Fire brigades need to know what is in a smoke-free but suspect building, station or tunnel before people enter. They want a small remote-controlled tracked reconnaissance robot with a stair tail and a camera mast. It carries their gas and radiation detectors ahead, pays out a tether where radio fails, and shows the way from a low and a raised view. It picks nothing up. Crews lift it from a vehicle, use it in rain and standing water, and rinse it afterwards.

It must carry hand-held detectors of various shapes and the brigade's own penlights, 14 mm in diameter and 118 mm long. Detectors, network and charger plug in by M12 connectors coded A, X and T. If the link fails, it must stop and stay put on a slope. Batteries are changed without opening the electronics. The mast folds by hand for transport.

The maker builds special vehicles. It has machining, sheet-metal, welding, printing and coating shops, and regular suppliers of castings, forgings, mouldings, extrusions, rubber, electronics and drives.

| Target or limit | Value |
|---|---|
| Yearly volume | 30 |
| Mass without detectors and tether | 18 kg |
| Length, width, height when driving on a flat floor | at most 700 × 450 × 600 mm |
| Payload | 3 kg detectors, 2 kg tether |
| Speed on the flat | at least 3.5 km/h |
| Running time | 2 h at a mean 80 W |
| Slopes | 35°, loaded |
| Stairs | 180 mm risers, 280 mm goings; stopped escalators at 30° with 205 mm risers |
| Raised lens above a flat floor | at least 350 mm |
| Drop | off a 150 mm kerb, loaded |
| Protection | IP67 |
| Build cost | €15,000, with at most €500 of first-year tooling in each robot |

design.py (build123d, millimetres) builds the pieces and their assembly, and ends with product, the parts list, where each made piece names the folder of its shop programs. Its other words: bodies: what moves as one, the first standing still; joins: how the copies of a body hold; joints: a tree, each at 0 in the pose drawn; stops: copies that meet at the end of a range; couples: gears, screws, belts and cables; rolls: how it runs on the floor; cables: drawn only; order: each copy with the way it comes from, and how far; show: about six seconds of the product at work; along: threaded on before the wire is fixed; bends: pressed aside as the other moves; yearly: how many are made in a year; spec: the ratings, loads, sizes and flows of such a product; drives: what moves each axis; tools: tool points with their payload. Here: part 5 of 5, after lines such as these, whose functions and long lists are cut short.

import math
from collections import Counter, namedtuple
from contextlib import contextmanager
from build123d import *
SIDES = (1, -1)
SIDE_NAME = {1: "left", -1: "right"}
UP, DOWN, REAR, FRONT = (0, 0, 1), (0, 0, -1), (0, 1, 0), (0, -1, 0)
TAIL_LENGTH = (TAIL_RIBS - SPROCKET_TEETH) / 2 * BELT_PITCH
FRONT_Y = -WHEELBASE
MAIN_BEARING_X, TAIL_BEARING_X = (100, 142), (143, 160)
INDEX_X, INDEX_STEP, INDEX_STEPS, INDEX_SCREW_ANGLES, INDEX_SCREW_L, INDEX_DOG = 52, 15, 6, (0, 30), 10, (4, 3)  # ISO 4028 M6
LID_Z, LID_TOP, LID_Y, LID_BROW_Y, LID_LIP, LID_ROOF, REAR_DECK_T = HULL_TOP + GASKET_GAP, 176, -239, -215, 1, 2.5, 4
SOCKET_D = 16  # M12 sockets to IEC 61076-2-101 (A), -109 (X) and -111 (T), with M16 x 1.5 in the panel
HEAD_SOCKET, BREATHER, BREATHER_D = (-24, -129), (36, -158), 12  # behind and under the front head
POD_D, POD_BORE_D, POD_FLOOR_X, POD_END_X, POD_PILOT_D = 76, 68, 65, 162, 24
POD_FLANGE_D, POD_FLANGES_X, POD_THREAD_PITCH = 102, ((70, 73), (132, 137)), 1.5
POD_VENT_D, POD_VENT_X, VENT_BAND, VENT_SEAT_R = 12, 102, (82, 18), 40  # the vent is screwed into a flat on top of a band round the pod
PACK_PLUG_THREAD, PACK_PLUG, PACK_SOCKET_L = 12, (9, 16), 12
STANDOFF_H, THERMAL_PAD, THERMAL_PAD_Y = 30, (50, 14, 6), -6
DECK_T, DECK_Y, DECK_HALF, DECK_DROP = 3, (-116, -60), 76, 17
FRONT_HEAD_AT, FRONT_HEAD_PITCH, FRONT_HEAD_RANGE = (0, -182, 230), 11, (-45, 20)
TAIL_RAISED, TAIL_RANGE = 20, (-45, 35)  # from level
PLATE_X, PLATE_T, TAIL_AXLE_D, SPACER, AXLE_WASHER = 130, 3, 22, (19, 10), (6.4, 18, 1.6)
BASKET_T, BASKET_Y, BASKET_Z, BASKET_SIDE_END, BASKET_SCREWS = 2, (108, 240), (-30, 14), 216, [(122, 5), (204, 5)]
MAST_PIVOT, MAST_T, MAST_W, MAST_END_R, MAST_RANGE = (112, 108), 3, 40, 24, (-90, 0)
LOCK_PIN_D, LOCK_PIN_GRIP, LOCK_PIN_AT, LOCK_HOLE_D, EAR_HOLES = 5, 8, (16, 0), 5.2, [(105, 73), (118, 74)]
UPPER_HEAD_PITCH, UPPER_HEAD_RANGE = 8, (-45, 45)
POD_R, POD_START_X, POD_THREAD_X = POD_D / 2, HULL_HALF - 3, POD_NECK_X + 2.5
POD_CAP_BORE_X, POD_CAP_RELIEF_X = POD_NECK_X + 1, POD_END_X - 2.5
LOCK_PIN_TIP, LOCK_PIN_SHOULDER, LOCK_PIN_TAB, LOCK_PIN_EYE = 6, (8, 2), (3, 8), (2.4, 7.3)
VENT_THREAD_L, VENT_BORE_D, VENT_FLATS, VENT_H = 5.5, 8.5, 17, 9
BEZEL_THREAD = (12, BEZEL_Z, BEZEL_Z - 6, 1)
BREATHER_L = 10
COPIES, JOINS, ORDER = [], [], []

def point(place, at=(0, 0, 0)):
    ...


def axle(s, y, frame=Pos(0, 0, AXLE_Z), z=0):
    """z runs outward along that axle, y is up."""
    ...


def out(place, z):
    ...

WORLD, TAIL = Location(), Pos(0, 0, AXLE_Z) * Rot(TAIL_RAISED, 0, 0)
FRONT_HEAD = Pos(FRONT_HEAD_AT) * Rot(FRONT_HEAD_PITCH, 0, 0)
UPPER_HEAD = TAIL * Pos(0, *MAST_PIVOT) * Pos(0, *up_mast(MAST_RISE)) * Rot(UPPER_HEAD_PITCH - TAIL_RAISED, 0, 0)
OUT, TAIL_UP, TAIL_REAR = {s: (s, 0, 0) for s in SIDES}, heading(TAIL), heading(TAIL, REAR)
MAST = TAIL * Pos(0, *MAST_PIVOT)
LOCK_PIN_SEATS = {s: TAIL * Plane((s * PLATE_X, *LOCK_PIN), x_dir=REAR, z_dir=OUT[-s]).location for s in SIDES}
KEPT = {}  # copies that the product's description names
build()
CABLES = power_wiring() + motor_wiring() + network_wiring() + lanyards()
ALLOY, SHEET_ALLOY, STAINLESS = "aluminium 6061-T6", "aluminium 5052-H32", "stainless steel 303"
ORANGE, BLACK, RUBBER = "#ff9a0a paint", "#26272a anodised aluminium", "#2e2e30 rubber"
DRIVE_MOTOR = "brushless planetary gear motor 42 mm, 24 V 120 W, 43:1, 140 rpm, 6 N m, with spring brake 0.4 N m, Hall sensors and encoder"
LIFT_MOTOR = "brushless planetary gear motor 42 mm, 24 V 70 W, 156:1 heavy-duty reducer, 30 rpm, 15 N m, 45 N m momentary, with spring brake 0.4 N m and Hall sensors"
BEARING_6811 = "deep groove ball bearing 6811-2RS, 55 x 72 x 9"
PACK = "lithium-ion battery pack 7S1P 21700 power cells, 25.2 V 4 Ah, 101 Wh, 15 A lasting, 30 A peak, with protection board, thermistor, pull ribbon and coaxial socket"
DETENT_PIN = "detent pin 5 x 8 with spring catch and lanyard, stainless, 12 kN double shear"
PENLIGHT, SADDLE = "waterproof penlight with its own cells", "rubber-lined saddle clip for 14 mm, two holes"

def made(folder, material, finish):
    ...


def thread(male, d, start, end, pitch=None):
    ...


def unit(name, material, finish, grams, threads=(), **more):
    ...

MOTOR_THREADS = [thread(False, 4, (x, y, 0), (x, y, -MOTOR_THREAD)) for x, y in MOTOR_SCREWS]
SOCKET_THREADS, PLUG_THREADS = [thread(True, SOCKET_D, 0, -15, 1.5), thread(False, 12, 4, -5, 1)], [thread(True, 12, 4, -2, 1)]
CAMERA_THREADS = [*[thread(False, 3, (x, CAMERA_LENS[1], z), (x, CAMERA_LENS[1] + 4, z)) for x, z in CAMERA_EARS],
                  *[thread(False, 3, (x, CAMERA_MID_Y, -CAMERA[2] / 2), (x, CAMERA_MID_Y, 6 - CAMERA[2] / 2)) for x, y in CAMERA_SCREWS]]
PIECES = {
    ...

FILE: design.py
    "Skid": made("skid", "acetal (POM)", "black plastic"),
    "Motor driver board": made("driver_board", "FR4", "green plastic"),
    "Power board": made("power_board", "FR4", "green plastic"),
    "Pivot shaft": made("pivot_shaft", "stainless steel 420", "stainless steel"),
    "Lift mount": made("lift_mount", ALLOY, "aluminium"),
    "Tail arm": made("tail_arm", ALLOY, BLACK),
    "Front bar": made("front_bar", ALLOY, BLACK),
    "Rear tube": made("rear_tube", ALLOY, BLACK),
    "Tube plug": made("tube_plug", ALLOY, "aluminium"),
    "Tail axle": made("tail_axle", ALLOY, BLACK),
    "Axle spacer": made("axle_spacer", ALLOY, "aluminium"),
    "Side plate": made("side_plate", SHEET_ALLOY, ORANGE),
    "Left cheek": made("left_cheek", SHEET_ALLOY, ORANGE),
    "Right cheek": made("right_cheek", SHEET_ALLOY, ORANGE),
    "Basket": made("basket", SHEET_ALLOY, ORANGE),
    "Fender bracket": made("fender_bracket", SHEET_ALLOY, ORANGE),
    "Left fender": made("left_fender", "PA12", ORANGE),
    "Right fender": made("right_fender", "PA12", ORANGE),
    "Left mast plate": made("left_mast", SHEET_ALLOY, ORANGE),
    "Right mast plate": made("right_mast", SHEET_ALLOY, ORANGE),
    "Mast friction disc": made("mast_disc", "acetal (POM)", "black plastic"),
    "Head friction disc": made("head_disc", "acetal (POM)", "black plastic"),
    "Detector deck": made("deck", SHEET_ALLOY, ORANGE),
    "Head yoke": made("yoke", SHEET_ALLOY, "black paint"),
    "Front head shell": made("front_shell", "PA12", ORANGE),
    "Front head base": made("front_base", "PA12", ORANGE),
    "Front window": made("front_window", "acrylic", "clear"),
    "Upper head shell": made("upper_shell", "PA12", ORANGE),
    "Upper head back": made("upper_back", "PA12", ORANGE),
    "Upper window": made("upper_window", "acrylic", "clear"),
    "Left aerial ear": made("left_ear", SHEET_ALLOY, ORANGE),
    "Right aerial ear": made("right_ear", SHEET_ALLOY, ORANGE),
    "Bearing spacer": made("bearing_spacer", ALLOY, "aluminium"),
    "Clutch sleeve": made("clutch_sleeve", "stainless steel 420", "stainless steel"),
    "Magnet holder": made("magnet_holder", ALLOY, "aluminium"),
    "Axle clamp": made("axle_clamp", ALLOY, BLACK),
    "Tail skid": made("tail_skid", "PA12", "#2a2a2c plastic"),
    "Front wheel": made("front_wheel", ALLOY, BLACK),
    "Thrust ring": made("thrust_ring", "acetal (POM)", "black plastic"),
    "Drive gearmotor": unit(DRIVE_MOTOR, "steel", "steel", 850, MOTOR_THREADS),
    "Drive gearmotor shaft": unit(DRIVE_MOTOR, "steel", "steel", 45),
    "Lift gearmotor": unit(LIFT_MOTOR, "steel", "steel", 800, MOTOR_THREADS),
    "Lift gearmotor shaft": unit(LIFT_MOTOR, "steel", "steel", 45),
    "Lift encoder": unit("absolute magnetic angle encoder, 12 bit, 5 V, 42 mm housing", "aluminium", "aluminium", 35, MOTOR_THREADS),
    "Encoder magnet": unit("neodymium disc magnet 6 x 3, magnetised across its diameter", "neodymium", "nickel", 0.6),
    "Main belt cord": unit("endless polyester cord ply, rubber-dipped, 40 x 1.2, 867 round", "polyester fabric", "#2e2e30 fabric", 45),
    "Tail belt cord": unit("endless polyester cord ply, rubber-dipped, 7 x 1.2, 829 round", "polyester fabric", "#2e2e30 fabric", 7.6),
    "Key": unit("parallel key DIN 6885 A 4 x 4 x 16", "steel C45", "steel", 1.9),
    "Lift key": unit("parallel key DIN 6885 A 4 x 4 x 25", "steel C45", "steel", 3),
    "Cross pin": unit("slotted spring pin ISO 8752 6 x 40, heavy duty, 26.04 kN", "spring steel", "oiled spring steel", 5.289),
    "Side plate pin": unit("slotted spring pin ISO 8752 4 x 16, heavy duty, 11.24 kN", "spring steel", "oiled spring steel", 0.933),
    "Disc spring 5": unit("stainless disc spring to DIN 2093 A, 10 x 5.2 x 0.5, 300 N", "stainless spring steel 301", "stainless steel", 0.22, flexible=True),
    "Disc spring 6": unit("stainless disc spring to DIN 2093 A, 12.5 x 6.2 x 0.7, 610 N", "stainless spring steel 301", "stainless steel", 0.51, flexible=True),
    "Washer M3": {"bought": "ISO7089 M3", "finish": "stainless steel"},
    "Washer M5": {"bought": "ISO7089 M5", "finish": "stainless steel"},
    "Main bearing inner ring": unit(BEARING_6811, "bearing steel", "steel", 30),
    "Main bearing outer ring": unit(BEARING_6811, "bearing steel", "steel", 53),
    "Tail bearing inner ring": {"bought": "BEARING 6902"},
    "Tail bearing outer ring": {"bought": "BEARING 6902"},
    "Pivot bearing inner ring": {"bought": "BEARING 6805"},
    "Pivot bearing outer ring": {"bought": "BEARING 6805"},
    "Drive seal": unit("rotary shaft seal 12 x 22 x 7, type AS, nbr, stainless spring", "rubber", "black rubber", 4),
    "Pivot seal": unit("rotary shaft seal 25 x 33 x 6, type AS, nbr, stainless spring", "rubber", "black rubber", 5),
    "O-ring": {"bought": "ORING 54x1.5"},
    "Eccentric O-ring": {"bought": "ORING 51.5x1.5"},
    "Cap O-ring": {"bought": "ORING 73x2"},
    "Circlip": unit("external circlip DIN 471 55 x 2", "spring steel", "blackened steel", 11, flexible=True),
    "Tolerance ring": unit("tolerance ring 22 x 20 for a 20 groove, greased, slips at 38 N m within 10 %", "stainless spring steel 301", "stainless steel", 5, flexible=True),
    "Coupling pin": {"bought": "ISO2338 5x10"},
    "Coupling bush": unit("flanged coupling bush 5 x 9 x 5, polyurethane 90 Shore A", "TPU", "black rubber", 0.3),
    "Mast lock pin": unit(DETENT_PIN, "stainless steel 304", "stainless steel", 4),
    "Lock pin catch": unit(DETENT_PIN, "stainless spring steel 301", "stainless steel", 0.05, flexible=True),
    "Friction washer": unit("fibre friction washer 5.3 x 24 x 1", "phenolic laminate", "black plastic", 0.6),
    "Large washer M5": unit("large washer ISO 7093 M5", "stainless steel 304", "stainless steel", 1.5),
    "Sealing washer": unit("bonded seal washer M4, NBR lip in a stainless ring, 4.1 x 7.2 x 1", "stainless steel 304", "stainless steel", 0.2),
    "Axle washer": unit("large washer ISO 7093 M6", "stainless steel 304", "stainless steel", 2.8),
    "Battery": unit(PACK, "lithium cells", "#2456a8 plastic", 535),
    "Battery ribbon": unit(PACK, "fabric", "#202022 fabric", 0.5),
    "Pod vent": unit("screw-in vent and burst plug M12 x 1.5 with seal, ePTFE membrane under a steel cap, IP67, opens at 0.5 bar from inside", "stainless steel 316", "stainless steel", 11,
                     [thread(True, POD_VENT_D, 0, -VENT_THREAD_L)]),
    "Battery plug": unit("coaxial power plug, two poles, 20 A, bulkhead M12 x 1.5", "brass", "nickel", 14, [thread(True, PACK_PLUG_THREAD, 0, POD_START_X - POD_FLOOR_X)]),
    "Thermal pad": unit("thermal pad, silicone gap filler 50 x 14 x 6, 3 W/mK", "silicone", "grey rubber", 10),
    "Standoff": unit("hexagon standoff M3 x 30, male-female", "brass", "nickel", 6, [thread(True, 3, 0, -6), thread(False, 3, STANDOFF_H, STANDOFF_H - 8)]),
    "Computer": unit("single-board Linux computer with inertial sensor, Ethernet switch and heat sink, 5 V 6 W", "FR4", "green plastic", 120),
    "Camera": unit("sealed network camera 12 V 2 W, IP67, wide-angle lens", "aluminium", "black paint", 60, CAMERA_THREADS),
    "Radio": unit("sealed wireless LAN radio 12 V 3 W, two aerial leads", "plastic", "black plastic", 35),
    "Aerial": unit("whip aerial 2.4 GHz with M4 stud", "rubber and brass", "black plastic", 12, [thread(True, 4, 0, -9)]),
    "Penlight": unit(PENLIGHT, "ABS", "#e8481f plastic", 32, [thread(True, *BEZEL_THREAD)]),
    "Penlight bezel": unit(PENLIGHT, "ABS", "#1c1c1e plastic", 8, [thread(False, *BEZEL_THREAD)]),
    "Saddle clip": unit(SADDLE, "stainless steel 304", "#4a4a4c paint", 7),
    "Saddle liner": unit(SADDLE, "rubber EPDM", "black rubber", 0.5),
    "Cable clip": unit("nylon P-clip 6.5 mm, 10 wide, M3", "PA6", "black plastic", 0.5),
    "Breather": unit("breather plug M12 x 1.5 with ePTFE membrane and seal, IP67", "PA6", "black plastic", 2, [thread(True, BREATHER_D, 0, -BREATHER_L)]),
    "Gland nut": unit("gland lock nut M12 x 1.5", "brass", "nickel", 2, [thread(False, 12, 0, 3, 1.5)]),
    "Socket": unit("circular connector M12 A, 8 pins, panel, front mount, IP67", "brass", "nickel", 21, SOCKET_THREADS),
    "Network socket": unit("circular connector M12 X, 8 pins, shielded, panel, front mount, IP67", "brass", "nickel", 21, SOCKET_THREADS),
    "Charger socket": unit("circular connector M12 T, 4 pins, 63 V 12 A, panel, front mount, IP67", "brass", "nickel", 21, SOCKET_THREADS),
    "Straight plug": unit("circular cable plug M12 X, 8 pins, straight, IP67", "brass and TPU", "nickel", 18, PLUG_THREADS),
    "Angled plug": unit("circular cable plug M12 X, 8 pins, angled, IP67", "brass and TPU", "black plastic", 18, PLUG_THREADS),
    "Socket nut": unit("panel nut M16 x 1.5", "brass", "nickel", 3, [thread(False, SOCKET_D, 0, 3, 1.5)]),
    "Socket cap": unit("winged sealing cap M12 x 1", "PA6", "#9a9c9e plastic", 3, PLUG_THREADS),
    "Main switch": unit("sealed latching main switch and stop button 16 mm, 36 V 3 A, IP67", "plastic and brass", "black plastic", 22, [thread(True, SOCKET_D, 0, -10, 1.5)]),
    "Detector strap": unit("hook-and-loop strap 20 x 300", "fabric", "#2c2c2e fabric", 6),
    "Short strap": unit("hook-and-loop strap 20 x 300", "fabric", "#202022 fabric", 6),
    "Long strap": unit("hook-and-loop strap 20 x 400", "fabric", "#202022 fabric", 8),
    "Tapping screw": {"bought": "TAPPING 2.9x9.5", "finish": "stainless steel"},
    "Clinch nut M3": {"bought": "CLINCH M3"},
    "Insert M4": {"bought": "INSERT M4x6"},
    "Insert M5": {"bought": "INSERT M5x7"},
    "Lock nut M3": {"bought": "ISO10511 M3", "finish": "stainless steel"},
    "Lock nut M4": {"bought": "ISO10511 M4", "finish": "stainless steel"},
    "Lock nut M5": {"bought": "ISO7040 M5", "finish": "stainless steel"},
    "Lock nut M6": {"bought": "ISO7040 M6", "finish": "stainless steel"},
    "Black button screw M3x6, thread lock": {"bought": "ISO7380 M3x6", "finish": "blackened steel"},
    "Button screw M3x10, thread lock": {"bought": "ISO7380 M3x10", "finish": "stainless steel"},
    "Button screw M3x25, thread lock": {"bought": "ISO7380 M3x25", "finish": "stainless steel"},
    "Button screw M3x6, thread lock": {"bought": "ISO7380 M3x6", "finish": "stainless steel"},
    "Button screw M3x8, thread lock": {"bought": "ISO7380 M3x8", "finish": "stainless steel"},
    "Button screw M4x10, thread lock": {"bought": "ISO7380 M4x10", "finish": "stainless steel"},
    "Button screw M4x12, thread lock": {"bought": "ISO7380 M4x12", "finish": "stainless steel"},
    "Button screw M4x12 10.9, thread lock": {"bought": "ISO7380 M4x12", "finish": "blackened steel"},
    "Button screw M4x16": {"bought": "ISO7380 M4x16", "finish": "stainless steel"},
    "Button screw M4x20, thread lock": {"bought": "ISO7380 M4x20", "finish": "stainless steel"},
    "Button screw M4x8, thread lock": {"bought": "ISO7380 M4x8", "finish": "stainless steel"},
    "Button screw M5x10, thread lock": {"bought": "ISO7380 M5x10", "finish": "stainless steel"},
    "Button screw M5x12, thread lock": {"bought": "ISO7380 M5x12", "finish": "stainless steel"},
    "Button screw M5x25": {"bought": "ISO7380 M5x25", "finish": "stainless steel"},
    "Button screw M6x12, thread lock": {"bought": "ISO7380 M6x12", "finish": "stainless steel"},
    "Cap screw M3x16, thread lock": {"bought": "ISO4762 M3x16", "finish": "stainless steel"},
    "Cap screw M4x12, thread lock": {"bought": "ISO4762 M4x12", "finish": "stainless steel"},
    "Cap screw M4x20": {"bought": "ISO4762 M4x20", "finish": "stainless steel"},
    "Cap screw M4x55, thread lock": {"bought": "ISO4762 M4x55", "finish": "stainless steel"},
    "Hexagon bolt M4x55, thread lock": {"bought": "ISO4017 M4x55", "finish": "stainless steel"},
    "Cap screw M5x12, thread lock": {"bought": "ISO4762 M5x12", "finish": "stainless steel"},
    "Cap screw M5x16": {"bought": "ISO4762 M5x16", "finish": "stainless steel"},
    "Cap screw M5x20, thread lock": {"bought": "ISO4762 M5x20", "finish": "stainless steel"},
    "Cap screw M6x16": {"bought": "ISO4762 M6x16", "finish": "stainless steel"},
    "Set screw M4x5, thread lock": {"bought": "ISO4026 M4x5", "finish": "stainless steel"},
    "Index screw M6x10, thread lock": unit("set screw with dog point ISO 4028 M6 x 10", "stainless steel 304", "stainless steel", 1.4, [thread(True, 6, 0, INDEX_DOG[1] + 0.25 - INDEX_SCREW_L)]),
}

PIECES["Battery pod"]["threads"] = [thread(True, POD_D, POD_THREAD_X, POD_END_X, POD_THREAD_PITCH)]
PIECES["Battery cap"]["threads"] = [thread(False, POD_D, POD_CAP_BORE_X, POD_CAP_RELIEF_X, POD_THREAD_PITCH)]


def hinge(name, on, moves, frame, **more):
    return {"name": name, "type": "hinge", "on": on, "moves": moves, "at": point(frame), "axis": [1, 0, 0], **more}


def side_joints(s):
    side = SIDE_NAME[s]
    return [hinge(f"{side} drive", "hull", f"{side} front wheel", out(axle(s, FRONT_Y), sum(MAIN_BEARING_X) / 2)),
            hinge(f"{side} middle", "hull", f"{side} middle wheel", out(axle(s, 0), sum(MAIN_BEARING_X) / 2)),
            hinge(f"{side} tail idler", "tail", f"{side} tail wheel", out(axle(s, TAIL_LENGTH, TAIL), TAIL_BEARING_X[1]))]


PINS_OUT = {f"{SIDE_NAME[s]} lock pin": LOCK_PIN_GRIP + LOCK_PIN_TIP - PLATE_T + 0.2 for s in SIDES}  # their tips are back in the side plates


def lock_pin_joint(s):
    """The pins hold the mast upright, and are drawn to fold it."""
    name = f"{SIDE_NAME[s]} lock pin"
    return {"name": name, "type": "slide", "on": "tail", "moves": name, "at": point(LOCK_PIN_SEATS[s]), "axis": list(OUT[-s]), "range": [0, LOCK_PIN_GRIP + LOCK_PIN_TIP - 1], "comes_out": True,
            "holds_by": [KEPT["catch", s], KEPT["mast", s]]}


def side_couples(s):
    # The tail belt also turns its idler against the tail when the tail lifts
    side = SIDE_NAME[s]
    return [{"follows": f"{side} middle", "drive": f"{side} drive", "between": [KEPT["pulley", s, 0], KEPT["pulley", s, FRONT_Y]], "belt": KEPT["main belt", s]},
            {"follows": f"{side} tail idler", "drive": f"{side} middle", "between": [KEPT["wheel", f"{side} tail wheel"], KEPT["wheel", f"{side} middle wheel"]], "belt": KEPT["tail belt", s]}]


product = {
    "name": "FRIGO-M tracked reconnaissance robot with stair tail and camera mast",
    "yearly": 30,
    "pieces": PIECES,
    "bodies": {body: [copy.name for copy in COPIES if copy.body == body] for body in dict.fromkeys(copy.body for copy in COPIES)},
    "joins": JOINS,
    "joints": [
        hinge("tail lift", "hull", "tail", TAIL, range=[a - TAIL_RAISED for a in TAIL_RANGE]),
        *side_joints(1), *side_joints(-1), lock_pin_joint(1), lock_pin_joint(-1),
        hinge("mast fold", "tail", "mast", MAST, range=list(MAST_RANGE), after=PINS_OUT, holds_by=[KEPT["mast disc", -1], KEPT["side plate", -1]]),
        hinge("upper head pitch", "mast", "upper head", UPPER_HEAD, range=list(UPPER_HEAD_RANGE), holds_by=[KEPT["head disc"], KEPT["mast", -1]]),
        # The front head tilts down only until its chin nears the lid
        hinge("front head pitch", "hull", "front head", FRONT_HEAD, range=list(FRONT_HEAD_RANGE), holds_by=[KEPT["yoke washer"], KEPT["yoke"]])],
    "stops": [{"joint": joint, "at": at, "between": pair} for joint, ends, pair in (
        ("mast fold", MAST_RANGE, [KEPT["mast guide"], KEPT["side plate", -1]]), ("upper head pitch", UPPER_HEAD_RANGE, [KEPT["head guide"], KEPT["mast", -1]]),
        ("front head pitch", FRONT_HEAD_RANGE, [KEPT["front base"], KEPT["yoke"]])) for at in ends],
    "bends": [[KEPT["catch", s], KEPT[passed, s]] for s in SIDES for passed in ("mast", "mast disc", "side plate")],
    "couples": side_couples(1) + side_couples(-1),
    "drives": [*[{"joint": f"{SIDE_NAME[s]} drive", "by": KEPT["drive", s], "rated": 6, "peak": 12, "speed": 840, "brake": True} for s in SIDES],
               {"joint": "tail lift", "by": KEPT["lift"], "rated": 15, "peak": 22, "speed": 36, "brake": True}],
    "tools": [{"on": "Detector deck-1", "at": [0, sum(DECK_Y) / 2, LID_TOP + DECK_T], "payload_kg": 3}, {"on": "Basket-1", "at": point(TAIL, (0, sum(BASKET_Y) / 2, BASKET_Z[0] + BASKET_T)), "payload_kg": 2}],
    "rolls": {"along": list(FRONT), "wheels": [[f"{SIDE_NAME[s]} {joint}", KEPT["tyre", f"{SIDE_NAME[s]} {wheel} wheel"]] for s in SIDES for joint, wheel in (("drive", "front"), ("middle", "middle"))]},
    # Rails: two 25.2 V 101 Wh packs that are never joined. Each feeds a motor rail of its own through a 15 A fuse and a cut-off: the left 6.5 A rated and
    #   13 A peak, the right 10 A and 18 A. Diodes draw on the fuller pack for the brake rail (1.5 A fuse) and for the converters (3 A fuse), which give
    #   12 V 1 A for cameras and radio and 5 V 2 A for the computer. Each driver makes its own 12 V for the gates and 5 V for its sensors.
    # Left drive: driver 1 on the left rail, 6.5 A rated and 13 A peak, three 1 mm2 phase wires; Hall sensors, encoder and brake (24 V 0.3 A) by its sensor cable.
    # Right drive: driver 2 on the right rail, the same. Tail lift: driver 3 on the right rail behind a 7.5 A fuse, 3.2 A rated and 4.7 A peak, a three-core
    #   phase cable; Hall sensors and brake by its sensor cable; the absolute encoder on driver 3's angle input. CAN and the brake rail run in one chain of bus cables.
    # Cameras, radio and tether: the computer's Ethernet switch, with 12 V in the same cables, through X-coded sockets; the upper camera hangs on the radio's
    #   second port. Detectors: the A-coded socket. Charger: the T-coded socket, with a diode to each pack. No fan.
    # Stop: the main switch holds the power board's cut-offs on. Pressing it, or the computer's watchdog at loss of the link, takes the motor rails and the
    #   brake rail away. Back-driven motors can't feed the brake rail, so the spring brakes close. The penlights have their own cells.
    "cables": CABLES,
    "order": ORDER,
    "show": [{"move": {"roll": 400}, "seconds": 1.4}, {"move": {"tail lift": -TAIL_RAISED, "upper head pitch": 35, **PINS_OUT}, "seconds": 1.2},
             {"move": {"mast fold": -40, "front head pitch": -20}, "seconds": 1}, {"move": {"tail lift": 15, "mast fold": 0, "upper head pitch": -15}, "seconds": 1.2},
             {"move": {"roll": 0, "tail lift": 0, "upper head pitch": 0, "front head pitch": 0, **dict.fromkeys(PINS_OUT, 0)}, "seconds": 1.5}],
    "spec": {"grams": 18000, "volts": 25.2, "watts": 80, "run_hours": 2, "ip": 67, "use": "vehicle, outdoor"},
}
